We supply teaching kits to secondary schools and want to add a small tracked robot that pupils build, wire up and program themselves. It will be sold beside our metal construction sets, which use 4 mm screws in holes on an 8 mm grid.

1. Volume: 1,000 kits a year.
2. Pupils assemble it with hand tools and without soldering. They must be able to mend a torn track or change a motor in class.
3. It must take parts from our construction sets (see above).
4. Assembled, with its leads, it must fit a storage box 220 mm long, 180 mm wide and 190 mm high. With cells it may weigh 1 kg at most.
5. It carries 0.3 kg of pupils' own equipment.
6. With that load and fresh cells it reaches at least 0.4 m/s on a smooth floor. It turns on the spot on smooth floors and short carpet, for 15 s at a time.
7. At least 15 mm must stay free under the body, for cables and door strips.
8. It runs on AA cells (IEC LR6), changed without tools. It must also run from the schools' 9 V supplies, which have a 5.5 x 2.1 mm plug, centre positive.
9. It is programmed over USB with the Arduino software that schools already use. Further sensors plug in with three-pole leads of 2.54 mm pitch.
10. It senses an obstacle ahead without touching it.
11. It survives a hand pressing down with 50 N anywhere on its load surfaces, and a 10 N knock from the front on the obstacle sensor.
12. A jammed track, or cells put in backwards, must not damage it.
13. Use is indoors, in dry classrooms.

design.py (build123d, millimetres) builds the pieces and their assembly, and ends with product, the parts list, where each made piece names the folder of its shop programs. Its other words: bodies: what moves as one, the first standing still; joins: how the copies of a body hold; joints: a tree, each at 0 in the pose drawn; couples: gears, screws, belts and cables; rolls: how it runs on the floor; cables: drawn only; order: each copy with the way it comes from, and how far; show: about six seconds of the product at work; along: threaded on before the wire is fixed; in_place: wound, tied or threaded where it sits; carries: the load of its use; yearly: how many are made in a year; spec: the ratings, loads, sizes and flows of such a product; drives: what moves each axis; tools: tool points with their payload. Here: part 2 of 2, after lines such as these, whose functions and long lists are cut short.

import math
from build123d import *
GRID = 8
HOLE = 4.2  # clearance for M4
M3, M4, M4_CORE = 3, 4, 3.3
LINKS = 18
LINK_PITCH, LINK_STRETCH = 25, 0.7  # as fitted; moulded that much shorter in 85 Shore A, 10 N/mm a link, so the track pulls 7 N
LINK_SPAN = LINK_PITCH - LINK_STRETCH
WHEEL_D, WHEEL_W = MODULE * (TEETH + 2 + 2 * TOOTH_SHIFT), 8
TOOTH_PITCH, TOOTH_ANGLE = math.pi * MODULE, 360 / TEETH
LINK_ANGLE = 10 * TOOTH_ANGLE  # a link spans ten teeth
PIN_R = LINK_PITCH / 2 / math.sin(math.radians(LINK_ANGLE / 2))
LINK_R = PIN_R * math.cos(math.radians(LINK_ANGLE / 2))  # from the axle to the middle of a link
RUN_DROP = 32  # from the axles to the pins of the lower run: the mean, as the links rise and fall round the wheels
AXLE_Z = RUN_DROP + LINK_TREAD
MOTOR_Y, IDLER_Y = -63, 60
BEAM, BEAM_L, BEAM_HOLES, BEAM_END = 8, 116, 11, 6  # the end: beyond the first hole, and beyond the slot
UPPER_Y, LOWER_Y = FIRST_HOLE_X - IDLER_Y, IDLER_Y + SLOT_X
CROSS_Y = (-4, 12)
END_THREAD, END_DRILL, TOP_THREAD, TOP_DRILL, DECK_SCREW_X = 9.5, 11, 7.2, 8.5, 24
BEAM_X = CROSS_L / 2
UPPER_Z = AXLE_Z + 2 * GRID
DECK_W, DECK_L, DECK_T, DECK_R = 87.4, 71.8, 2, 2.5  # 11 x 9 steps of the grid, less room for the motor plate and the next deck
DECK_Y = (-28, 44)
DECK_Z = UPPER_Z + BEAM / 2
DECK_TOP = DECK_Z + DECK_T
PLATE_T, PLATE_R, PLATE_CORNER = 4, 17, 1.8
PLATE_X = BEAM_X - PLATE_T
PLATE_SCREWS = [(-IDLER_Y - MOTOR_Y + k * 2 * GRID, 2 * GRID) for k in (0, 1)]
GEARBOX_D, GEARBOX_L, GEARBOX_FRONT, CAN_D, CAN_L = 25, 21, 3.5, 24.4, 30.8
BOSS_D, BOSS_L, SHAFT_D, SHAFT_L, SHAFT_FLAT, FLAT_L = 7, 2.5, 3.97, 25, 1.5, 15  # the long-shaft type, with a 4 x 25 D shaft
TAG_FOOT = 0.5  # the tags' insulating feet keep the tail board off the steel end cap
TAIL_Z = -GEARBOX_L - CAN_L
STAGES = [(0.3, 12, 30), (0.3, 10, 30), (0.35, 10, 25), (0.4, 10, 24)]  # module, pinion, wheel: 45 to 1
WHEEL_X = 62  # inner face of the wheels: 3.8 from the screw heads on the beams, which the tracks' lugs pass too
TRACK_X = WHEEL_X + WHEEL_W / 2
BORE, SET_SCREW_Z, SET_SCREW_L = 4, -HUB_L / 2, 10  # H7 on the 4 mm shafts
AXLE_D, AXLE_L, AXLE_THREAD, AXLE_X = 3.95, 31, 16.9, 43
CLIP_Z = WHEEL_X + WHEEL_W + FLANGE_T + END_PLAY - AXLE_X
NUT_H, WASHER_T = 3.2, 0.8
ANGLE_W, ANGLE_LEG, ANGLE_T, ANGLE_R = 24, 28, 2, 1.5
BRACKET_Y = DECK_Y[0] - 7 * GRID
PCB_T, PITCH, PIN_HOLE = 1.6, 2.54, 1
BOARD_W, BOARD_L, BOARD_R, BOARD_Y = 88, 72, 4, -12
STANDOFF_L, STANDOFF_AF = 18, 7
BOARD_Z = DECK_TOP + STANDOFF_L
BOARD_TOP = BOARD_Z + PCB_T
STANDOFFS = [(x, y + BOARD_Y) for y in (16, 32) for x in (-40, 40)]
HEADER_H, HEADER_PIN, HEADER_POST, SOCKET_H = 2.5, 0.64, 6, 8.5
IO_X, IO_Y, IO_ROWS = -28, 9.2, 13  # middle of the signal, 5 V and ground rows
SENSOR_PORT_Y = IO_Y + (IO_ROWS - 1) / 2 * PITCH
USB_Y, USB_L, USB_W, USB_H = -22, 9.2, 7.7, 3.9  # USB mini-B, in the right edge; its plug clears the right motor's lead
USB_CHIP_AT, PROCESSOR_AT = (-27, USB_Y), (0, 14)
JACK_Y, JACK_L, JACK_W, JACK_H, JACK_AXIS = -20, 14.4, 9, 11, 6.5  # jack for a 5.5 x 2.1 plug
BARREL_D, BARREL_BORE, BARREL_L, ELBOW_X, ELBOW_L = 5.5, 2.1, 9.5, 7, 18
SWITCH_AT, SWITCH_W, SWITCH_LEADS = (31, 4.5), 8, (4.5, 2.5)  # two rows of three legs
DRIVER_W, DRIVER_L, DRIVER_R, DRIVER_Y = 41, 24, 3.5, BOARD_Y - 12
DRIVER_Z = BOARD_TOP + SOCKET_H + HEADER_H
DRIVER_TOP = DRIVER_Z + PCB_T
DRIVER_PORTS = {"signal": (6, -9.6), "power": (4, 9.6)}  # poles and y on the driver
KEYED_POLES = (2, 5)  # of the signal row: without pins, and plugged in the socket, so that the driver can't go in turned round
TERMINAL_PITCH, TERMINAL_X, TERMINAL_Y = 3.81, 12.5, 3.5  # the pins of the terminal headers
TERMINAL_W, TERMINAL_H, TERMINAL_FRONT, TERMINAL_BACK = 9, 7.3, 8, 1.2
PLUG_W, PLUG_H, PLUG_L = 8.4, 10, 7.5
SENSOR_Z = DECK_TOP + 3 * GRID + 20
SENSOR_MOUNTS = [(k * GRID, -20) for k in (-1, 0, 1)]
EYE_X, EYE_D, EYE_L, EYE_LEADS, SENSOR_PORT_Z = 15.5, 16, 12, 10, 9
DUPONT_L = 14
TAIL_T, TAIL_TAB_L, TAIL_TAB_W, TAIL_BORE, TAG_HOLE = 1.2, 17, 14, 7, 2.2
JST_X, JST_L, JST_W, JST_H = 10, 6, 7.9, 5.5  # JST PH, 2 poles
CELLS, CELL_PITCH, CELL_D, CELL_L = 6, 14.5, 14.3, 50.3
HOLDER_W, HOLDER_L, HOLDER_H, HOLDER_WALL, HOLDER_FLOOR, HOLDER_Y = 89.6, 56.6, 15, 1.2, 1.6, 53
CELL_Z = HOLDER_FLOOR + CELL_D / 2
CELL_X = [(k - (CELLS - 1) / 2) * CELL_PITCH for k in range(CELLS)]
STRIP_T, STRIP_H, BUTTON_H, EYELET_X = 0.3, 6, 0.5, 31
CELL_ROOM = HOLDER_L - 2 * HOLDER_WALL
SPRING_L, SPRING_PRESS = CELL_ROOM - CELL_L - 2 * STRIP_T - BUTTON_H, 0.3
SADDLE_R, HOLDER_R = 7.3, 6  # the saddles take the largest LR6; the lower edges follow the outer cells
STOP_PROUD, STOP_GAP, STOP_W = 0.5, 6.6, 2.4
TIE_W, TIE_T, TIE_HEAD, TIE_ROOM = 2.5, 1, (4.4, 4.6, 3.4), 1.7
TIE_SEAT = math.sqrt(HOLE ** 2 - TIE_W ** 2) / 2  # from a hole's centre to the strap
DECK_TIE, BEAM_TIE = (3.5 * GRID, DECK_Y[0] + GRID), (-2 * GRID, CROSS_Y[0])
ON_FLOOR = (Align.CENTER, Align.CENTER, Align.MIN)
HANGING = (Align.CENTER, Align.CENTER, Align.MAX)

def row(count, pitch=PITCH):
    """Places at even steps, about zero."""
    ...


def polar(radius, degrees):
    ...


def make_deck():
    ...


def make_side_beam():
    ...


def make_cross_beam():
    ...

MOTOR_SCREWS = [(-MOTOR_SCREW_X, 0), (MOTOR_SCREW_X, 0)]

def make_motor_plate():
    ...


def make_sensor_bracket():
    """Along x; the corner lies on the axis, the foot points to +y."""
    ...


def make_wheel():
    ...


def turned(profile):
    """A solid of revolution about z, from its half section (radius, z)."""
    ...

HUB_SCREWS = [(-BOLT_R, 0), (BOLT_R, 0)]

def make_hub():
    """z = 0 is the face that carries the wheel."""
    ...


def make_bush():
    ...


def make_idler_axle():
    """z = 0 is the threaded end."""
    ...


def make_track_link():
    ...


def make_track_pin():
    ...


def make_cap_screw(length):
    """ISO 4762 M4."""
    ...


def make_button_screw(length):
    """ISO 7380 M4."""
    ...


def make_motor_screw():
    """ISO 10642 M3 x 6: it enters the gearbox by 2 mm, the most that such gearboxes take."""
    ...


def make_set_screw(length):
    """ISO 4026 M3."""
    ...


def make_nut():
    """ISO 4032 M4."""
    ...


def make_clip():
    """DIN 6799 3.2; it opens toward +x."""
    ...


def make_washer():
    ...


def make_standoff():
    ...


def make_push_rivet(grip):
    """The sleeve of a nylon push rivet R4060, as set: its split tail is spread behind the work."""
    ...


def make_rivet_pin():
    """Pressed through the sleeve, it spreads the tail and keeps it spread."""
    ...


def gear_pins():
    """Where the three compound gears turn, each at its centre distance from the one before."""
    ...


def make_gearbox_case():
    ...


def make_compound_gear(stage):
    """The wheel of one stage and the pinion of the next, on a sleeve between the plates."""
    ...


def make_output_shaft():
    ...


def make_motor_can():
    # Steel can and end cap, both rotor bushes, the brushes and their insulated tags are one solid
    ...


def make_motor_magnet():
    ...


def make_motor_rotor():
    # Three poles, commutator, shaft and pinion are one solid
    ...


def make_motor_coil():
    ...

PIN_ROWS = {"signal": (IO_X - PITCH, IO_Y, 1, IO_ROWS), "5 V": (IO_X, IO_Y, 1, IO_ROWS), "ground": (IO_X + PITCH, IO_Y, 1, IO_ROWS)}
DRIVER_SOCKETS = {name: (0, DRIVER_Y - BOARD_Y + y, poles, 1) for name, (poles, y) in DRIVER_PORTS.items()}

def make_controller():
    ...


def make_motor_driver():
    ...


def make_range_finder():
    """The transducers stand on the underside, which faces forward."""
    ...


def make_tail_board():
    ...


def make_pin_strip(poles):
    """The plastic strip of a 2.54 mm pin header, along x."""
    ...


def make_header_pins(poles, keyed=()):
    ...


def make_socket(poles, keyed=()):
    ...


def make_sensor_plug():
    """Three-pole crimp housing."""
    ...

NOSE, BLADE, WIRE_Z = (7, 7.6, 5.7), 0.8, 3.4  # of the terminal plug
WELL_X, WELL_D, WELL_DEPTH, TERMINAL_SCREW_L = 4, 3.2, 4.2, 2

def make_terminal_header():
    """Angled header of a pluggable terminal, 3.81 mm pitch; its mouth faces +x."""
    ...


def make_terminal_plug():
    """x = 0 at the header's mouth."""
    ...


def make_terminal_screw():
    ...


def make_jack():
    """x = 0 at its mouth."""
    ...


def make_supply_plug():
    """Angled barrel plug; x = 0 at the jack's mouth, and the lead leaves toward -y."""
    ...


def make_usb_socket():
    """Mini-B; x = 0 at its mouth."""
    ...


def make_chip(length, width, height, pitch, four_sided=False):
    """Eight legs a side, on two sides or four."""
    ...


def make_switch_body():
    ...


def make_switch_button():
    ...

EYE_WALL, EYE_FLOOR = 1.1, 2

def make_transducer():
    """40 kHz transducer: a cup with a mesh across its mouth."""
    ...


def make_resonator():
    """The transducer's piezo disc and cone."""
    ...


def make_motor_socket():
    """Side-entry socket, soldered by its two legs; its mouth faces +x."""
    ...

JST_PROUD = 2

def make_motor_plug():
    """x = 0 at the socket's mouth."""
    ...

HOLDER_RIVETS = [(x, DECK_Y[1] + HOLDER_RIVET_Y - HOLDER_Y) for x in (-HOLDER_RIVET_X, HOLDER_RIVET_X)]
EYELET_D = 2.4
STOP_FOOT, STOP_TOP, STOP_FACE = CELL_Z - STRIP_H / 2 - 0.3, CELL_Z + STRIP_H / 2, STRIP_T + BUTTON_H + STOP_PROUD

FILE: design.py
STOP_SECTION = [(-HOLDER_WALL / 2, HOLDER_FLOOR - 0.4), (STOP_FACE, HOLDER_FLOOR - 0.4), (STOP_FACE, STOP_TOP),
                (STRIP_T + 0.1, STOP_TOP), (STRIP_T + 0.1, STOP_FOOT), (-HOLDER_WALL / 2, STOP_FOOT)]


def make_cell_tray():
    with BuildPart() as tray:
        Box(HOLDER_W, HOLDER_L, HOLDER_H, align=ON_FLOOR)
        fillet(tray.edges().filter_by(Axis.Z), 0.8)
        with BuildSketch(Plane.XZ):
            with Locations((0, HOLDER_FLOOR)):
                RectangleRounded(HOLDER_W - 2 * HOLDER_WALL, 2 * HOLDER_H, HOLDER_R - HOLDER_WALL, align=(Align.CENTER, Align.MIN))
        extrude(amount=CELL_ROOM / 2, both=True, mode=Mode.SUBTRACT)
        # saddles that cradle the cells
        with BuildSketch(Plane.XZ, mode=Mode.PRIVATE) as saddle:
            Rectangle(HOLDER_W - HOLDER_WALL, CELL_Z - 2, align=(Align.CENTER, Align.MIN))
            with Locations(*[(x, CELL_Z) for x in CELL_X]):
                Circle(SADDLE_R, mode=Mode.SUBTRACT)
        for y in (-17, 17):
            extrude(saddle.sketch.moved(Pos(0, y)), amount=3, both=True)
        # ribs that keep reversed cells off the plus contacts, which lie at the rear and the front by turns
        for way, places in ((1, CELL_X[::2]), (-1, CELL_X[1::2])):
            with BuildSketch(*[Plane.YZ.offset(x + side * (STOP_GAP + STOP_W) / 2) for x in places for side in (-1, 1)]):
                Polygon(*[(way * (CELL_ROOM / 2 - out), z) for out, z in STOP_SECTION], align=None)
            extrude(amount=STOP_W / 2, both=True)
        with BuildSketch(Plane.XZ):
            RectangleRounded(HOLDER_W, 2 * HOLDER_H, HOLDER_R, align=(Align.CENTER, Align.MIN))
        extrude(amount=HOLDER_L, both=True, mode=Mode.INTERSECT)
        with Locations(*HOLDER_RIVETS):
            Hole(HOLE / 2)
        with Locations(*[Plane((x, -HOLDER_L / 2, CELL_Z), z_dir=(0, -1, 0)) for x in (-EYELET_X, EYELET_X)]):
            Hole(EYELET_D / 2, HOLDER_WALL)
    return tray.part


def make_contact(button=None, spring=None, eyelet=None):
    """A strip on the tray's end wall, with a button for a cell's plus, a conical spring for a minus, or an eyelet for a lead, each at its x."""
    places = [x for x in (button, spring, eyelet) if x is not None]
    coil = turned([(3, 0), (2.2, SPRING_L + SPRING_PRESS), (1.6, SPRING_L + SPRING_PRESS), (2.4, 0)])
    with BuildPart() as contact:
        with BuildSketch():
            with Locations((sum(places) / 2, 0)):
                SlotCenterToCenter(max(places) - min(places), STRIP_H + 0.4)
        extrude(amount=STRIP_T)
        if button is not None:
            with Locations((button, 0, STRIP_T)):
                Cylinder(2, BUTTON_H, align=ON_FLOOR)
        if spring is not None:
            with Locations((spring, 0, STRIP_T)):
                add(coil)
        if eyelet is not None:
            with Locations((eyelet, 0)):
                Cylinder(EYELET_D / 2, HOLDER_WALL + 0.6, align=HANGING)
    return contact.part


def make_tie(width, height):
    """Drawn tight round that room, which lies along +x from the side that has the head; the tail is cut off."""
    with BuildPart() as tie:
        with BuildSketch():
            with Locations((height / 2, 0)):
                RectangleRounded(height + 2 * TIE_T, width + 2 * TIE_T, TIE_T)
                Rectangle(height, width, mode=Mode.SUBTRACT)
        extrude(amount=TIE_W / 2, both=True)
        Box(TIE_HEAD[2], *TIE_HEAD[:2], align=(Align.MAX, Align.CENTER, Align.CENTER))
    return tie.part


def make_cell():
    r = CELL_D / 2
    return turned([(0, 0), (r - 0.4, 0), (r, 0.5), (r, CELL_L - 1.7), (r - 0.4, CELL_L - 1.2), (2.55, CELL_L - 1.2), (2.55, CELL_L), (0, CELL_L)])


# ---------------------------------------------------------------- places

SIDES = (Location(), Rot(0, 0, 180))  # left, right
FIRST_PINS = ((2, 2), (-16, 20))  # the top pin on each side's driven wheel and idler, in degrees outward from upright
# The wheels stand whole teeth from their top pins, so that the links' ribs lie in their gaps; the links are drawn unstretched, nearer to their forks' pins
RIB_SHIFT = math.degrees(LINK_STRETCH / 2 / LINK_R)
DRIVE_TURN = [90 + front + RIB_SHIFT + teeth * TOOTH_ANGLE for (front, _), teeth in zip(FIRST_PINS, (-13, 21))]
IDLER_TURN = [90 - rear + RIB_SHIFT + teeth * TOOTH_ANGLE for (_, rear), teeth in zip(FIRST_PINS, (-20, -16))]


def axial(x, y, z=AXLE_Z, turn=0):
    """On the left side: z points outward, x to the rear, y up; turn rolls it forward."""
    return Pos(x, y, z) * Plane.YZ.location * Rot(0, 0, turn)


def wrap(first):
    """(outward, up) from an axle to the pins that lie round its wheel."""
    pins = [polar(PIN_R, first + k * LINK_ANGLE)[::-1] for k in range(math.ceil((180 - first) / LINK_ANGLE))]
    if pins[-1][1] < -RUN_DROP:  # the floor holds the lowest pin up, and squeezes that link's rubber
        out, up = pins[-2]
        pins[-1] = (out - math.sqrt(LINK_PITCH ** 2 - (RUN_DROP + up) ** 2), -RUN_DROP)
    return pins


def track_pins(first):
    """(y, z) of the pins of a track: round the driven wheel, along the floor, round the idler and back along the top."""
    front = [Vector(MOTOR_Y - out, up) for out, up in wrap(first[0])]
    rear = [Vector(IDLER_Y + out, up) for out, up in wrap(first[1])[::-1]]
    below = round((rear[0].X - front[-1].X) / LINK_PITCH)
    above = LINKS - (len(front) - 1) - below - (len(rear) - 1)
    lower = [Vector(front[-1].X + (rear[0].X - front[-1].X) * k / below, -RUN_DROP) for k in range(1, below)]
    upper = [rear[-1] + (front[0] - rear[-1]) * k / above for k in range(1, above)]
    return [(pin.X, AXLE_Z + pin.Y) for pin in front + lower + rear + upper]


def link_places(first):
    """Each link has its fork on one pin and its tongue on the pin before."""
    pins = track_pins(first)
    return [Location((TRACK_X, y, z), (math.degrees(math.atan2(to_z - z, to_y - y)), 0, 0)) * Pos(0, LINK_SPAN / 2, 0)
            for (y, z), (to_y, to_z) in zip(pins, pins[-1:] + pins)]


MOTORS = [side * axial(PLATE_X, MOTOR_Y) for side in SIDES]
TAILS = [motor * Location((0, 0, TAIL_Z - TAG_FOOT), (180, 0, 0)) for motor in MOTORS]
DRIVES = [side * axial(WHEEL_X, MOTOR_Y, turn=turn) for side, turn in zip(SIDES, DRIVE_TURN)]
IDLERS = [side * axial(WHEEL_X, IDLER_Y, turn=turn) for side, turn in zip(SIDES, IDLER_TURN)]
AXLES = [side * axial(0, IDLER_Y) for side in SIDES]
ON_BOARD = Pos(0, BOARD_Y, BOARD_TOP)
ON_DRIVER = Pos(0, DRIVER_Y, DRIVER_TOP)
UNDER_DRIVER = [Location((0, DRIVER_Y + y, DRIVER_Z), (180, 0, 0)) for _, y in DRIVER_PORTS.values()]
PIN_ROW_PLACES = [ON_BOARD * Location((x, y, 0), (0, 0, 90)) for x, y, _, _ in PIN_ROWS.values()]
TERMINALS = [ON_DRIVER * Pos(0, TERMINAL_Y) * side * Pos(TERMINAL_X, 0) for side in SIDES]
TERMINAL_PLUGS = [place * Pos(TERMINAL_FRONT, 0) for place in TERMINALS]
MOTOR_PLUGS = [tail * Pos(JST_X + JST_L, 0, TAIL_T + JST_H / 2) for tail in TAILS]
JACK = ON_BOARD * Pos(BOARD_W / 2, JACK_Y)
SUPPLY_PLUG = JACK * Location((0, 0, JACK_AXIS), (180, 0, 0))
SENSOR = Plane((0, BRACKET_Y + ANGLE_T, SENSOR_Z), x_dir=(-1, 0, 0), z_dir=(0, 1, 0)).location
EYES = [SENSOR * Location((x, 0, 0), (180, 0, 0)) for x in (EYE_X, -EYE_X)]
SENSOR_PORT = SENSOR * Pos(0, SENSOR_PORT_Z, PCB_T)
SENSOR_PLUGS = [ON_BOARD * Pos(IO_X, SENSOR_PORT_Y, HEADER_H), SENSOR_PORT * Pos(0, 0, HEADER_H)]
HOLDER = Pos(0, HOLDER_Y, DECK_TOP)
FRONT_WALL, REAR_WALL = (HOLDER * Location((0, way * CELL_ROOM / 2, CELL_Z), (way * 90, 0, 0)) for way in (-1, 1))
CELL_PLACES = [(FRONT_WALL, REAR_WALL)[k % 2] * Pos(x, 0, STRIP_T + SPRING_L) for k, x in enumerate(CELL_X)]
FROM_ABOVE, FROM_BELOW = Rot(-90, 0, 0), Rot(180, 0, 0)
ON_FOOT = [Pos(x, BRACKET_Y + 3 * GRID, DECK_TOP + ANGLE_T) for x in (-GRID, GRID)]  # the rivets
ON_UPRIGHT = [SENSOR * Pos(x, y, -ANGLE_T) * FROM_BELOW for x, y in SENSOR_MOUNTS[::2]]
IN_HOLDER = [HOLDER * Pos(x, y, HOLDER_FLOOR) for x, y in HOLDER_RIVETS]

if __name__ == "__main__":
    cross_beam, side_beam, deck, plate = make_cross_beam(), make_side_beam(), make_deck(), make_motor_plate()
    wheel, hub, bush, axle, clip = make_wheel(), make_hub(), make_bush(), make_idler_axle(), make_clip()
    link, pin = make_track_link(), make_track_pin()
    long_screw, wheel_screw, short_screw, motor_screw = make_button_screw(16), make_button_screw(14), make_cap_screw(8), make_motor_screw()
    hub_screw = make_set_screw(SET_SCREW_L)
    nut, washer, standoff = make_nut(), make_washer(), make_standoff()
    long_rivet, short_rivet, rivet_pin = make_push_rivet(ANGLE_T + DECK_T), make_push_rivet(ANGLE_T + PCB_T), make_rivet_pin()
    case, output, can, magnet, rotor = make_gearbox_case(), make_output_shaft(), make_motor_can(), make_motor_magnet(), make_motor_rotor()
    coil, gears = make_motor_coil(), [make_compound_gear(stage) for stage in range(3)]
    tail_board, motor_socket, motor_plug = make_tail_board(), make_motor_socket(), make_motor_plug()
    strip, pins, sensor_plug = make_pin_strip(IO_ROWS), make_header_pins(IO_ROWS), make_sensor_plug()
    terminal, terminal_plug, terminal_screw = make_terminal_header(), make_terminal_plug(), make_terminal_screw()
    transducer, resonator, cell = make_transducer(), make_resonator(), make_cell()
    bridge = make_contact(button=0, spring=CELL_PITCH)
    (signal_poles, _), (power_poles, _) = DRIVER_PORTS.values()
    assembly = Compound(children=[
        *[Pos(0, y, AXLE_Z + GRID) * cross_beam for y in CROSS_Y],  # Cross beam
        *[side * Location((BEAM_X, y, z), (0, 0, -90)) * side_beam for side in SIDES for y, z in ((UPPER_Y, UPPER_Z), (LOWER_Y, AXLE_Z))],  # Side beam
        *[Pos(0, y) * side * axial(BEAM_X + BEAM, 0, z) * long_screw for side in SIDES for y in CROSS_Y for z in (UPPER_Z, AXLE_Z)],  # Frame screw
        *[Pos(0, y, DECK_Z) * deck for y in DECK_Y],  # Deck
        *[Pos(x, y, DECK_TOP) * short_screw for y in CROSS_Y for x in (-DECK_SCREW_X, DECK_SCREW_X)],  # Deck screw
        *[motor * plate for motor in MOTORS],  # Motor plate
        *[motor * Pos(x, y, PLATE_T + BEAM) * long_screw for motor in MOTORS for x, y in PLATE_SCREWS],  # Plate screw
        *[motor * Pos(x, y, PLATE_T) * motor_screw for motor in MOTORS for x, y in MOTOR_SCREWS],  # Motor screw
        *[motor * case for motor in MOTORS],  # Gearbox case
        *[motor * can for motor in MOTORS],  # Motor can
        *[motor * Rot(0, 0, angle) * magnet for motor in MOTORS for angle in (-65, 115)],  # Motor magnet
        *[motor * rotor for motor in MOTORS],  # Motor rotor
        *[motor * Rot(0, 0, angle) * coil for motor in MOTORS for angle in (0, 120, 240)],  # Motor coil
        *[motor * Pos(*gear_pins()[0]) * gears[0] for motor in MOTORS],  # First gear
        *[motor * Pos(*gear_pins()[1]) * gears[1] for motor in MOTORS],  # Second gear
        *[motor * Pos(*gear_pins()[2]) * gears[2] for motor in MOTORS],  # Third gear
        *[drive * Pos(0, 0, PLATE_X - WHEEL_X) * output for drive in DRIVES],  # Output shaft
        *[tail * tail_board for tail in TAILS],  # Tail board
        *[tail * Pos(JST_X, 0, TAIL_T) * motor_socket for tail in TAILS],  # Motor socket
        *[place * motor_plug for place in MOTOR_PLUGS],  # Motor plug
        *[drive * hub for drive in DRIVES],  # Hub
        *[drive * Pos(0, SHAFT_FLAT + SET_SCREW_L, SET_SCREW_Z) * FROM_ABOVE * hub_screw for drive in DRIVES],  # Hub set screw
        *[place * wheel for place in DRIVES + IDLERS],  # Wheel
        *[drive * Pos(x, y, WHEEL_W) * wheel_screw for drive in DRIVES for x, y in HUB_SCREWS],  # Wheel screw
        *[idler * face * bush for idler in IDLERS for face in (Pos(), Pos(0, 0, WHEEL_W) * FROM_BELOW)],  # Bush
        *[place * Pos(0, 0, AXLE_X) * axle for place in AXLES],  # Idler axle
        *[place * Pos(0, 0, z) * nut for z in (BEAM_X - NUT_H, BEAM_X + BEAM) for place in AXLES],  # Axle nut
        *[place * Pos(0, 0, BEAM_X + BEAM + NUT_H) * washer for place in AXLES],  # Nylon washer
        *[place * Pos(0, 0, AXLE_X + CLIP_Z) * clip for place in AXLES],  # Axle clip
        *[side * place * link for side, first in zip(SIDES, FIRST_PINS) for place in link_places(first)],  # Track link
        *[side * axial(TRACK_X, y, z) * pin for side, first in zip(SIDES, FIRST_PINS) for y, z in track_pins(first)],  # Track pin
        *[Pos(x, y, DECK_TOP) * standoff for x, y in STANDOFFS],  # Standoff
        *[Pos(x, y, DECK_Z) * FROM_BELOW * short_screw for x, y in STANDOFFS],  # Standoff screw
        *[Pos(x, y, BOARD_TOP) * short_screw for x, y in STANDOFFS],  # Board screw
        Pos(0, BOARD_Y, BOARD_Z) * make_controller(),  # Controller-1
        PIN_ROW_PLACES[0] * strip,  # Signal strip-1
        PIN_ROW_PLACES[1] * strip,  # Supply strip-1
        PIN_ROW_PLACES[2] * strip,  # Ground strip-1
        *[place * pins for place in PIN_ROW_PLACES],  # Port pins
        ON_BOARD * Pos(*DRIVER_SOCKETS["signal"][:2]) * make_socket(signal_poles, KEYED_POLES),  # Signal socket-1
        ON_BOARD * Pos(*DRIVER_SOCKETS["power"][:2]) * make_socket(power_poles),  # Power socket-1
        JACK * make_jack(),  # Supply jack-1
        SUPPLY_PLUG * make_supply_plug(),  # Supply plug-1
        ON_BOARD * Pos(*SWITCH_AT) * make_switch_body(),  # Power switch-1
        ON_BOARD * Pos(*SWITCH_AT, SWITCH_W - 3) * make_switch_button(),  # Switch button-1
        ON_BOARD * Pos(-BOARD_W / 2, USB_Y) * SIDES[1] * make_usb_socket(),  # USB socket-1
        ON_BOARD * Pos(*USB_CHIP_AT) * Rot(0, 0, 90) * make_chip(9.9, 3.9, 1.5, 1.27),  # USB bridge-1
        ON_BOARD * Pos(*PROCESSOR_AT) * make_chip(7, 7, 1, 0.8, four_sided=True),  # Microcontroller-1
        Pos(0, DRIVER_Y, DRIVER_Z) * make_motor_driver(),  # Motor driver-1
        UNDER_DRIVER[0] * make_pin_strip(signal_poles),  # Driver signal strip-1
        UNDER_DRIVER[0] * make_header_pins(signal_poles, KEYED_POLES),  # Driver signal pins-1
        UNDER_DRIVER[1] * make_pin_strip(power_poles),  # Driver power strip-1
        UNDER_DRIVER[1] * make_header_pins(power_poles),  # Driver power pins-1
        *[place * terminal for place in TERMINALS],  # Terminal header
        *[place * terminal_plug for place in TERMINAL_PLUGS],  # Terminal plug
        *[place * Pos(WELL_X, y, PLUG_H - WELL_DEPTH) * terminal_screw for place in TERMINAL_PLUGS for y in row(2, TERMINAL_PITCH)],  # Terminal screw
        Pos(0, BRACKET_Y, DECK_TOP) * make_sensor_bracket(),  # Sensor bracket-1
        *[place * long_rivet for place in ON_FOOT],  # Bracket rivet
        *[place * short_rivet for place in ON_UPRIGHT],  # Sensor rivet
        SENSOR * make_range_finder(),  # Range finder-1
        *[eye * transducer for eye in EYES],  # Transducer
        *[eye * Pos(0, 0, EYE_FLOOR) * resonator for eye in EYES],  # Resonator
        SENSOR_PORT * make_pin_strip(3),  # Sensor strip-1
        SENSOR_PORT * make_header_pins(3),  # Sensor pins-1
        *[place * sensor_plug for place in SENSOR_PLUGS],  # Sensor plug
        HOLDER * make_cell_tray(),  # Cell tray-1
        *[(REAR_WALL, FRONT_WALL)[k % 2] * Pos(x, 0) * bridge for k, x in enumerate(CELL_X[:-1])],  # Cell bridge
        FRONT_WALL * make_contact(spring=CELL_X[0], eyelet=-EYELET_X),  # Minus contact-1
        FRONT_WALL * make_contact(button=CELL_X[-1], eyelet=EYELET_X),  # Plus contact-1
        *[place * short_rivet for place in IN_HOLDER],  # Holder rivet
        *[place * rivet_pin for place in ON_FOOT + ON_UPRIGHT + IN_HOLDER],  # Rivet pin
        Plane((*DECK_TIE, DECK_Z), x_dir=(0, 0, 1), z_dir=(0, 1, 0)).location * make_tie(GRID - 2 * TIE_SEAT, DECK_T + TIE_ROOM),  # Deck tie-1
        Plane((*BEAM_TIE, AXLE_Z - BEAM / 2 - TIE_ROOM), x_dir=(0, 0, 1), z_dir=(1, 0, 0)).location * make_tie(BEAM, TIE_ROOM + BEAM / 2 - TIE_SEAT),  # Beam tie-1
        *[place * cell for place in CELL_PLACES[:2]],  # Orange cell
        *[place * cell for place in CELL_PLACES[2:]],  # Green cell
    ])


# ---------------------------------------------------------------- leads

def spot(place, *at):
    return (place * Pos(*at)).position


def lead(finishes, d, starts, way, ends, turns=0.0):
    """Cores that lie side by side, or twisted, along a way; each runs from its own start to its own end. starts, ends: (points, direction)."""
    path = Spline(*way, tangents=(starts[1], ends[1]), tangent_scalars=(1, 1))
    steps, apart = round(path.length / 4), 0.52 * d / math.sin(math.pi / len(finishes))
    across, frames = (starts[0][0] - starts[0][-1]).normalized(), []
    for k in range(steps + 1):
        along = path % (k / steps)
        across = (across - along * across.dot(along)).normalized()
        frames.append((path @ (k / steps), across, along.cross(across), 360 * turns * k / steps))
    cores = []
    for n, finish in enumerate(finishes):
        points = [starts[0][n]]
        for middle, u, v, twist in frames:
            a, b = polar(apart, twist + 360 * n / len(finishes))
            points.append(middle + u * a + v * b)
        points.append(ends[0][n])
        headings = [Vector(starts[1]), *[(b - a).normalized() for a, b in zip(points, points[2:])], Vector(ends[1])]
        cores.append({"d": d, "finish": finish, "through": [["frame", [round(v, 2) for v in p], [round(v, 3) for v in h]] for p, h in zip(points, headings)]})
    return cores


WHITE, RED, BLACK = "white plastic", "#d81e3c plastic", "black plastic"
SENSOR_WAY = [(-28.5, 12.5, 102), (-31, 11, 118), (-30, 3, 136), (-25, -11, 150), (-19, -25, 158), (-13, -37, 162), (-8, -46, 154), (-5, -50, 137),
              (-4, -49, 121), (-1, -54, 111)]
LEFT_MOTOR_WAY = [(32, -20.5, 93.5), (37, -21, 97), (35, -21, 103), (32, -28, 109), (35, -35, 106), (41, -30, 95), (44.5, -24, 85), (46.2, -25, 75), (46, -27, 56),
                  (41, -27, 47), (20, -25, 43), (-4, -24, 39), (-11.8, -31, 36), (-12.3, -40, AXLE_Z)]
RIGHT_MOTOR_WAY = [(-32, -20.5, 93), (-36, -21, 99), (-29, -19, 109), (-10, -9, 112), (-4, -12, 119), (-11, -18, 125), (-20, -22, 128), (-27, -22, 123), (-31, -25, 112),
                   (-38, -27, 98), (-45, -26, 84), (-46, -25, 70), (-46, -24, 56), (-43, -22, 45), (-36, -15, 33.4), (-27, -6, 29.4), (-16, -4, 30.3), (-6, -2, 29.8),
                   (2, 7, 28.6), (7, 18, 28.8), (10.5, 27, 32), (12, 33, 34.7), (12.3, 40, AXLE_Z)]
SUPPLY_WAY = [(-7, 3, 61), (-6, -13, 58.4), (-3, -29, 58.4), (1, -43, 58.4), (9, -48, 58.4), (20, -44, 58.4), (27, -31, 58.3), (28, -20, 58.1),
              (30, -11, 60), (36, -5, 65.5), (43, -2, 70.5), (47.5, 0, 76), (50.3, -2.5, 81.7), (51, -9, 83.3)]

# Supply: six AA cells, 9 V, 1.1 A running and 3.4 A at most -> twin lead -> jack -> resettable fuse, 2 A hold and 4 A trip -> P-MOSFET, 5.3 A -> rail VM.
# The power switch works the MOSFET's gate, 0.1 mA; it cuts the drives, and the logic too unless USB feeds it. Reversed cells don't reach the plus contacts; if all did, they would trip the fuse through a diode.
# VM, 9 V -> four-pole socket -> a DRV8251 bridge for each motor, 4.1 A peak -> resettable fuse, 0.65 A hold and 1.3 A trip, which cuts off a jammed motor
# -> terminal -> black and white lead -> JST PH, 2 A -> motor, 0.5 A rated, 1.6 A stalled. Each bridge limits its current to 0.18 A a volt of VM, 1.62 A at 9 V,
# so a reversal takes no more than a start, and half-used cells (7.5 V, 1.5 ohm) keep VM at 4.8 V and the logic at 4.4 V.
# 5 V, 0.15 A, from VM through a diode, 220 uF and a low-dropout SPX2920, or from USB -> microcontroller, which steers the bridges through the keyed six-pole socket;
# the empty Bluetooth socket; and, by the twisted lead from port D2, the range finder, 25 mA.
# A TVS array at the USB socket clamps both data lines and the socket's 5 V
# 3.3 V, 0.1 A, from the 5 V -> the empty WiFi socket. There are no brakes, encoders or fans; the driver shorts a motor to stop it.
LEADS = [
    *lead((WHITE, RED, BLACK), 1.4, ([spot(SENSOR_PLUGS[0], x, 0, DUPONT_L - 3) for x in row(3)], (0, 0, 1)), SENSOR_WAY,
          ([spot(SENSOR_PLUGS[1], -x, 0, DUPONT_L - 3) for x in row(3)], (0, -1, 0)), turns=6),
    *[core for way, plug, motor, outward in zip((LEFT_MOTOR_WAY, RIGHT_MOTOR_WAY), TERMINAL_PLUGS, MOTOR_PLUGS, (1, -1))
      for core in lead((WHITE, BLACK), 1.5, ([spot(plug, PLUG_L - 3, outward * y, WIRE_Z) for y in row(2, TERMINAL_PITCH)], (outward, 0, 0)), way,
                       ([spot(motor, JST_PROUD - 2, y, 0) for y in row(2, 2)], (0, -outward, 0)))],
    *lead((BLACK, BLACK), 1.6, ([spot(FRONT_WALL, x, 0, -HOLDER_WALL - 0.6) for x in (-EYELET_X, EYELET_X)], (0, -1, 0)), SUPPLY_WAY,
          ([spot(SUPPLY_PLUG, ELBOW_X + x, -ELBOW_L, 0) for x in row(2, -1.7)], (0, -1, 0))),
]


# ---------------------------------------------------------------- product

def copies(name, *numbers):
    return [f"{name}-{n}" for n in numbers]


def share(name, each, side):
    """The copies of a piece that one side has."""
    return copies(name, *range(side * each + 1, (side + 1) * each + 1))


def made(name, material, finish, **more):
    return {name: {"folder": name.lower().replace(" ", "_"), "material": material, "finish": finish, **more}}


def bought(what, material, *parts, **more):
    """One bought part, or the parts of one unit: (name, finish, grams)."""
    return {name: {"bought": what, "material": material, "finish": finish, "grams": grams, **more} for name, finish, grams in parts}


def thread(d, start, end, male=False):
    return {"male": male, "d": d, "pitch": {M3: 0.5, M4: 0.7}[d], "from": start, "to": end}


def put(names, way, travel=30):
    return {"put": names, "from": [round(v, 4) for v in way], "travel": travel}


def unit_of(side):
    return [name for piece in ("Gearbox case", "Motor can", "Motor rotor", "First gear", "Second gear", "Third gear", "Output shaft")
            for name in share(piece, 1, side)] + share("Motor magnet", 2, side) + share("Motor coil", 3, side)


UP, DOWN, FORWARD, REARWARD = (0, 0, 1), (0, 0, -1), (0, -1, 0), (0, 1, 0)
NAMES, OUTWARD = ("left", "right"), (1, -1)
ANODISED_RED, ORANGE = "#c8232f anodised aluminium", "#ffa028 plastic"
GEARMOTOR = "25 mm DC motor 9 V 1.6 A with 45:1 spur gearbox, 185 rpm, long D shaft 4 x 25"
STALL_TORQUE = 0.45  # N m
PUSH_RIVET = "nylon push rivet R4060 with locking pin"
CELL_HOLDER = "battery holder 6 x AA with spring contacts and ribs against reversed cells"
CELL_COPIES = copies("Orange cell", 1, 2) + copies("Green cell", 1, 2, 3, 4)
GEAR_PIECES = ("Motor rotor", "First gear", "Second gear", "Third gear", "Output shaft")


def side_steps(k):
    """Drive and idler of one side."""
    out, inward, n = (OUTWARD[k], 0, 0), (-OUTWARD[k], 0, 0), k + 1
    return [
        {"group": f"{NAMES[k]} tail", "steps": [{"put": [f"Tail board-{n}"]}, put([f"Motor socket-{n}"], inward, 10)]},
        {"group": f"{NAMES[k]} motor", "steps": [{"put": unit_of(k)}, put([f"@{NAMES[k]} tail"], inward, 12), put([f"Motor plate-{n}"], out, 28),
                                                 put(share("Motor screw", 2, k), out, 10)]},
        put([f"@{NAMES[k]} motor"], inward, 28), put(share("Plate screw", 2, k), out, 20),
        put([f"Hub-{n}"], out, 24), put([f"Hub set screw-{n}"], Plane(DRIVES[k]).y_dir, 12), put([f"Wheel-{n}"], out, 10), put(share("Wheel screw", 2, k), out, 20),
        {"group": f"{NAMES[k]} axle", "steps": [{"put": [f"Idler axle-{n}"]}, put([f"Axle nut-{n + 2}"], inward, 18)]},
        put([f"@{NAMES[k]} axle"], out, 18), put([f"Axle nut-{n}"], inward, 8), put([f"Nylon washer-{n}"], out, 20),
        {"group": f"{NAMES[k]} idler", "steps": [{"put": [f"Wheel-{n + 2}"]}, put([f"Bush-{2 * n - 1}"], inward, 6), put([f"Bush-{2 * n}"], out, 6)]},
        put([f"@{NAMES[k]} idler"], out, 20), put([f"Axle clip-{n}"], (0, -OUTWARD[k], 0), 6)]


def track_steps(k):
    # The links are pinned into a strip aside, which is laid round the wheels and closed with the idler slid inward; then the idler is
    # drawn out until the pins stand 25 apart, and its inner nut is tightened. Here each link is laid in its place
    links = zip(share("Track link", LINKS, k), link_places(FIRST_PINS[k]))
    return [*[put([name], Plane(SIDES[k] * place).z_dir, 12) for name, place in links], put(share("Track pin", LINKS, k), (OUTWARD[k], 0, 0), 32)]


def gear_joints(k):
    """Rotor and compound gears turn inside the gearmotor."""
    return [{"name": f"{NAMES[k]} {piece.lower()}", "type": "hinge", "on": "frame", "moves": f"{NAMES[k]} {piece.lower()}",
             "at": list(spot(MOTORS[k], *at, -GEARBOX_L / 2)), "axis": [1, 0, 0]} for piece, at in zip(GEAR_PIECES, [(0, 0), *gear_pins()])]


def gear_couples(k):
    joints = [joint["name"] for joint in gear_joints(k)] + [f"{NAMES[k]} drive"]
    return [{"follows": joints[n], "drive": joints[n + 1], "ratio": -wheel / pinion, "between": [f"{GEAR_PIECES[n]}-{k + 1}", f"{GEAR_PIECES[n + 1]}-{k + 1}"], "unit": True}
            for n, (_, pinion, wheel) in reversed(list(enumerate(STAGES)))]


product = {
    "name": "Tracked programmable robot kit",
    "yearly": 1000,
    "pieces": {
        **made("Cross beam", "aluminium 6063-T6", ANODISED_RED),
        **made("Side beam", "aluminium 6063-T6", ANODISED_RED),
        **made("Deck", "aluminium 5052-H32", "#26262a anodised aluminium"),
        **made("Motor plate", "aluminium 6061-T6", ANODISED_RED),
        **made("Sensor bracket", "aluminium 6063-T6", ANODISED_RED),
        **made("Wheel", "aluminium 6061-T6", ANODISED_RED),
        **made("Hub", "aluminium 6061-T6", ANODISED_RED),
        **made("Bush", "phosphor bronze", "bronze"),
        **made("Idler axle", "stainless steel 303", "stainless steel", threads=[thread(M4, (0, 0, 0), (0, 0, AXLE_THREAD), male=True)]),
        **made("Track link", "silicone", "#2f3034 rubber"),
        **made("Track pin", "stainless steel 304", "stainless steel"),
        **made("Controller", "FR4", BLACK), **made("Motor driver", "FR4", BLACK), **made("Range finder", "FR4", BLACK), **made("Tail board", "FR4", BLACK),
        **{name: {"bought": size, "finish": "nickel"} for name, size in {
            "Frame screw": "ISO7380 M4x16", "Plate screw": "ISO7380 M4x16", "Wheel screw": "ISO7380 M4x14", "Deck screw": "ISO4762 M4x8", "Standoff screw": "ISO4762 M4x8",
            "Board screw": "ISO4762 M4x8", "Motor screw": "ISO10642 M3x6", "Hub set screw": "ISO4026 M3x10", "Axle nut": "ISO4032 M4"}.items()},
        "Nylon washer": {"bought": "NYLON M4"},
        "Axle clip": {"bought": "DIN6799 3.2"},
        **bought("brass hexagon spacer M4 x 18, female both ends", "brass", ("Standoff", "brass", 4.6), threads=[thread(M4, (0, 0, 0), (0, 0, STANDOFF_L))]),
        **bought(PUSH_RIVET, "PA6", ("Bracket rivet", BLACK, 0.08), ("Sensor rivet", BLACK, 0.08), ("Holder rivet", BLACK, 0.08), flexible=True),
        **bought(PUSH_RIVET, "PA6", ("Rivet pin", BLACK, 0.06)),
        **bought(GEARMOTOR, "steel", ("Gearbox case", "zinc steel", 27), threads=[thread(M3, (x, y, 0), (x, y, -GEARBOX_FRONT)) for x, y in MOTOR_SCREWS]),
        **bought(GEARMOTOR, "steel", ("Motor can", "zinc steel", 18), ("Motor rotor", "steel", 15), ("Output shaft", "steel", 4.5),
                 ("First gear", "brass", 1.4), ("Second gear", "steel", 1.7), ("Third gear", "steel", 2)),
        **bought(GEARMOTOR, "copper", ("Motor coil", "copper", 2.6)),
        **bought(GEARMOTOR, "ferrite", ("Motor magnet", "dark grey plastic", 5.8)),
        **bought("JST PH side-entry socket, 2 poles, 2 A", "PA6", ("Motor socket", "#d9d0c4 plastic", 0.25)),
        **bought("JST PH plug, 2 poles, 2 A", "PA6", ("Motor plug", "#d9d0c4 plastic", 0.2)),
        **bought("pin header 1 x 13, 2.54 mm, 3 A", "PA6", ("Signal strip", WHITE, 0.25), ("Supply strip", RED, 0.25), ("Ground strip", BLACK, 0.25)),
        **bought("pin header 1 x 13, 2.54 mm, 3 A", "brass", ("Port pins", "brass", 0.5)),
        **bought("keyed pin header 1 x 6, 2.54 mm, 3 A", "PA6", ("Driver signal strip", BLACK, 0.12)),
        **bought("keyed pin header 1 x 6, 2.54 mm, 3 A", "brass", ("Driver signal pins", "brass", 0.15)),
        **bought("pin header 1 x 4, 2.54 mm, 3 A", "PA6", ("Driver power strip", BLACK, 0.08)),
        **bought("pin header 1 x 4, 2.54 mm, 3 A", "brass", ("Driver power pins", "brass", 0.15)),
        **bought("pin header 1 x 3, 2.54 mm, 3 A", "PA6", ("Sensor strip", BLACK, 0.06)),
        **bought("pin header 1 x 3, 2.54 mm, 3 A", "brass", ("Sensor pins", "tin", 0.11)),
        **bought("keyed pin socket 1 x 6, 2.54 mm, 3 A", "PA6", ("Signal socket", BLACK, 0.5)),
        **bought("pin socket 1 x 4, 2.54 mm, 3 A", "PA6", ("Power socket", BLACK, 0.35)),
        **bought("crimp plug 1 x 3, 2.54 mm", "PA6", ("Sensor plug", BLACK, 0.4)),
        **bought("DC jack DC-005, 5.5 x 2.1, 5 A", "PA6", ("Supply jack", BLACK, 1.6)),
        **bought("angled DC plug 5.5 x 2.1, 5 A", "PVC", ("Supply plug", BLACK, 2.8)),
        **bought("latching push switch 8 x 8, 30 V 0.1 A", "PA6", ("Power switch", WHITE, 0.7), ("Switch button", "#1e6edc plastic", 0.1)),
        **bought("USB mini-B socket, 5 poles, 1 A", "steel", ("USB socket", "nickel", 0.8)),
        **bought("USB to serial bridge, SO-16, 5 V", "FR4", ("USB bridge", BLACK, 0.15)),
        **bought("microcontroller ATmega328P, TQFP-32, 5 V", "FR4", ("Microcontroller", BLACK, 0.1)),
        **bought("terminal header, 2 poles, 3.81 mm, 8 A", "PA6", ("Terminal header", ORANGE, 0.6)),

        **bought("screw terminal plug, 2 poles, 3.81 mm, 8 A", "PA6", ("Terminal plug", ORANGE, 1.4)),
        **bought("screw terminal plug, 2 poles, 3.81 mm, 8 A", "steel", ("Terminal screw", "nickel", 0.1)),
        **bought("ultrasonic transducer 16 mm, 40 kHz, 5 V", "ABS", ("Transducer", BLACK, 1.2)),
        **bought("ultrasonic transducer 16 mm, 40 kHz, 5 V", "aluminium", ("Resonator", "aluminium", 0.3)),
        **bought(CELL_HOLDER, "ABS", ("Cell tray", BLACK, 16)),
        **bought(CELL_HOLDER, "spring steel", ("Cell bridge", "nickel", 0.5), ("Minus contact", "nickel", 0.4), flexible=True),
        **bought(CELL_HOLDER, "spring steel", ("Plus contact", "nickel", 0.25)),
        **bought("cable tie 2.5 x 100", "PA6", ("Deck tie", BLACK, 0.15), ("Beam tie", BLACK, 0.15)),
        "Orange cell": {"bought": "CELL AA", "finish": "#ff7a1a plastic", "grams": 23},
        "Green cell": {"bought": "CELL AA", "finish": "#b4e678 plastic", "grams": 23},
    },
    "bodies": {
        "frame": ["Cross beam-1"],
        **{f"{NAMES[k]} drive": [name for piece, each in (("Output shaft", 1), ("Hub", 1), ("Hub set screw", 1), ("Wheel", 1), ("Wheel screw", 2))
                                 for name in share(piece, each, k)] for k in (0, 1)},
        **{f"{NAMES[k]} idler": [f"Wheel-{k + 3}", *share("Bush", 2, k)] for k in (0, 1)},
        **{f"{NAMES[k]} motor rotor": share("Motor rotor", 1, k) + share("Motor coil", 3, k) for k in (0, 1)},
        **{f"{NAMES[k]} {piece.lower()}": share(piece, 1, k) for k in (0, 1) for piece in GEAR_PIECES[1:-1]},
    },
    # The hub set screws, wheel screws, motor screws and outer axle nuts go in with thread locker.
    "joins": [
        *[[bush, f"Wheel-{k + 3}", "press"] for k in (0, 1) for bush in share("Bush", 2, k)],
        *[[f"Track pin-{n}", f"Track link-{n}", "press"] for n in range(1, 2 * LINKS + 1)],
        *[[f"Rivet pin-{2 * k + n}", f"{name} rivet-{n}", "press"] for k, name in enumerate(("Bracket", "Sensor", "Holder")) for n in (1, 2)],
        *[[f"{a}-{n}", f"{b}-{n}", how] for n in (1, 2) for a, b, how in (
            ("Axle clip", "Idler axle", "snap"), ("Tail board", "Motor can", "solder"), ("Motor socket", "Tail board", "solder"),
            ("Motor plug", "Motor socket", "press"), ("Terminal plug", "Terminal header", "press"))],
        *[[f"{a}-{n}", b, how] for n in (1, 2) for a, b, how in (
            ("Terminal header", "Motor driver-1", "solder"), ("Transducer", "Range finder-1", "solder"),
            ("Bracket rivet", "Deck-1", "snap"), ("Sensor rivet", "Range finder-1", "snap"), ("Holder rivet", "Deck-2", "snap"))],
        *[[name, "Controller-1", "solder"] for name in (*copies("Port pins", 1, 2, 3), "Signal socket-1", "Power socket-1", "Supply jack-1", "Power switch-1",
                                                      "USB socket-1", "USB bridge-1", "Microcontroller-1")],
        ["Driver signal pins-1", "Motor driver-1", "solder"], ["Driver power pins-1", "Motor driver-1", "solder"], ["Sensor pins-1", "Range finder-1", "solder"],
        ["Driver signal pins-1", "Signal socket-1", "press"], ["Driver power pins-1", "Power socket-1", "press"], ["Supply plug-1", "Supply jack-1", "press"],
        *[["Sensor plug-1", pins, "press"] for pins in copies("Port pins", 1, 2, 3)], ["Sensor plug-2", "Sensor pins-1", "press"],
        ["Deck tie-1", "Deck-1", "tie"], ["Beam tie-1", "Cross beam-1", "tie"],
        # The holder's springs clamp the cells end to end
        *[[cell, "Cell tray-1", "rests"] for cell in CELL_COPIES],
    ],
    "joints": [
        *[{"name": f"{NAMES[k]} {kind}", "type": "hinge", "on": "frame", "moves": f"{NAMES[k]} {kind}", "at": list(spot(places[k], 0, 0, WHEEL_W / 2)), "axis": [1, 0, 0]}
          for k in (0, 1) for kind, places in (("drive", DRIVES), ("idler", IDLERS))],
        *gear_joints(0), *gear_joints(1),
    ],
    "couples": [
        *[{"follows": f"{NAMES[k]} idler", "drive": f"{NAMES[k]} drive", "between": [f"Wheel-{k + 1}", f"Wheel-{k + 3}"], "belt": f"Track link-{k * LINKS + 3}"} for k in (0, 1)],
        *gear_couples(0), *gear_couples(1),
    ],
    # 0.0097 N m/A above 0.1 A idle, x 45 x 0.7 efficiency: 0.12 N m at 0.5 A, 0.45 N m at the 1.6 A stall; 185 rpm without load.
    # With its payload and the taut track's losses it needs 0.08 N m to speed up at 1 m/s2. A turn on the spot takes 0.13 N m on a smooth floor
    # and 0.22 N m on carpet: over rated, and so short duty, 20 s at a time; a whole turn takes about 1.5 s. On carpet a motor's fuse may trip sooner.
    "drives": [{"joint": f"{NAMES[k]} drive", "by": [f"Motor can-{k + 1}", f"Motor rotor-{k + 1}"],
                "rated": 0.12, "peak": STALL_TORQUE, "speed": 185 * 6, "brake": False} for k in (0, 1)],
    # It rolls on its tracks, 205 mm for a turn of the wheels, and not on the wheels' own rims
    "rolls": {"along": FORWARD, "wheels": [[f"{NAMES[k]} drive", f"Wheel-{k + 1}"] for k in (0, 1)]},
    "tools": [{"on": "Deck-1", "at": [0, DECK_Y[0], DECK_TOP], "payload_kg": 0.3}],
    "carries": [{"on": ["Deck-1"], "newtons": 3}],
    "cables": LEADS,
    "order": [
        {"put": copies("Cross beam", 1, 2)},
        *[step for k in (0, 1) for step in (put(share("Side beam", 2, k), (OUTWARD[k], 0, 0), 15), put(share("Frame screw", 4, k), (OUTWARD[k], 0, 0), 20))],
        *side_steps(0), *side_steps(1),
        {"group": "front deck", "steps": [{"put": ["Deck-1"]}, put(copies("Standoff", 1, 2), UP, 10), put(copies("Standoff screw", 1, 2), DOWN, 10),
                                          put(["Sensor bracket-1"], UP, 10), put(copies("Bracket rivet", 1, 2) + copies("Rivet pin", 1, 2), UP, 10)]},
        {"group": "rear deck", "steps": [{"put": ["Deck-2"]}, put(copies("Standoff", 3, 4), UP, 10), put(copies("Standoff screw", 3, 4), DOWN, 10),
                                         put(["Cell tray-1", *copies("Cell bridge", 1, 2, 3, 4, 5), "Minus contact-1", "Plus contact-1"], UP, 20),
                                         put(copies("Holder rivet", 1, 2) + copies("Rivet pin", 5, 6), UP, 20)]},
        put(["@front deck"], UP), put(["@rear deck"], UP), put(copies("Deck screw", 1, 2, 3, 4), UP, 12),
        {"group": "controller", "steps": [
            {"put": ["Controller-1"]}, *[put([f"{name} strip-1", f"Port pins-{n}"], UP, 6) for n, name in enumerate(("Signal", "Supply", "Ground"), 1)],
            put(["USB socket-1", "USB bridge-1", "Microcontroller-1"], UP, 6),
            put(["Signal socket-1", "Power socket-1", "Supply jack-1"], UP, 6), put(["Power switch-1", "Switch button-1"], UP, 6)]},
        put(["@controller"], UP), put(copies("Board screw", 1, 2, 3, 4), UP, 12),
        {"group": "driver", "steps": [
            {"put": ["Motor driver-1"]}, *[put([f"Driver {name} strip-1", f"Driver {name} pins-1"], DOWN, 6) for name in DRIVER_PORTS],
            put(copies("Terminal header", 1, 2), UP, 6)]},
        put(["@driver"], UP, 15),
        {"group": "range finder", "steps": [
            {"put": ["Range finder-1"]}, *[put([f"Transducer-{n}", f"Resonator-{n}"], FORWARD, 6) for n in (1, 2)], put(["Sensor strip-1", "Sensor pins-1"], REARWARD, 6)]},
        put(["@range finder"], UP), put(copies("Sensor rivet", 1, 2) + copies("Rivet pin", 3, 4), FORWARD, 10),
        *[step for k in (0, 1) for step in (put([f"Motor plug-{k + 1}"], (0, OUTWARD[k], 0), 8),
                                            put([f"Terminal plug-{k + 1}", *share("Terminal screw", 2, k)], (OUTWARD[k], 0, 0), 10))],
        put(["Sensor plug-1"], UP, 10), put(["Sensor plug-2"], REARWARD, 10), put(["Supply plug-1"], (1, 0, 0), 12),
        {"put": ["Deck tie-1", "Beam tie-1"], "in_place": "tied"},
        *track_steps(0), *track_steps(1),
        *[put([cell], UP, 20) for cell in CELL_COPIES],
    ],
    "show": [{"light": True, "seconds": 0.5}, {"move": {"roll": 250}, "seconds": 2}, {"move": {"roll": -120}, "seconds": 2.5}, {"move": {"roll": 0}, "seconds": 1}],
    "spec": {"grams": 900, "size": [162, 197, None], "volts": 9,
             "loads": [{"on": "Deck-1", "newtons": 50, "way": DOWN, "at": [-24, -56, DECK_TOP]},
                       {"on": "Deck-2", "newtons": 50, "way": DOWN, "at": [0, 68, DECK_TOP]},
                       {"on": "Range finder-1", "newtons": 10, "way": REARWARD, "at": [0, BRACKET_Y + ANGLE_T, SENSOR_Z]},
                       {"on": "Cross beam-1", "newtons": 150, "way": DOWN},
                       {"joint": "left drive", "newton_metres": STALL_TORQUE}]},
}
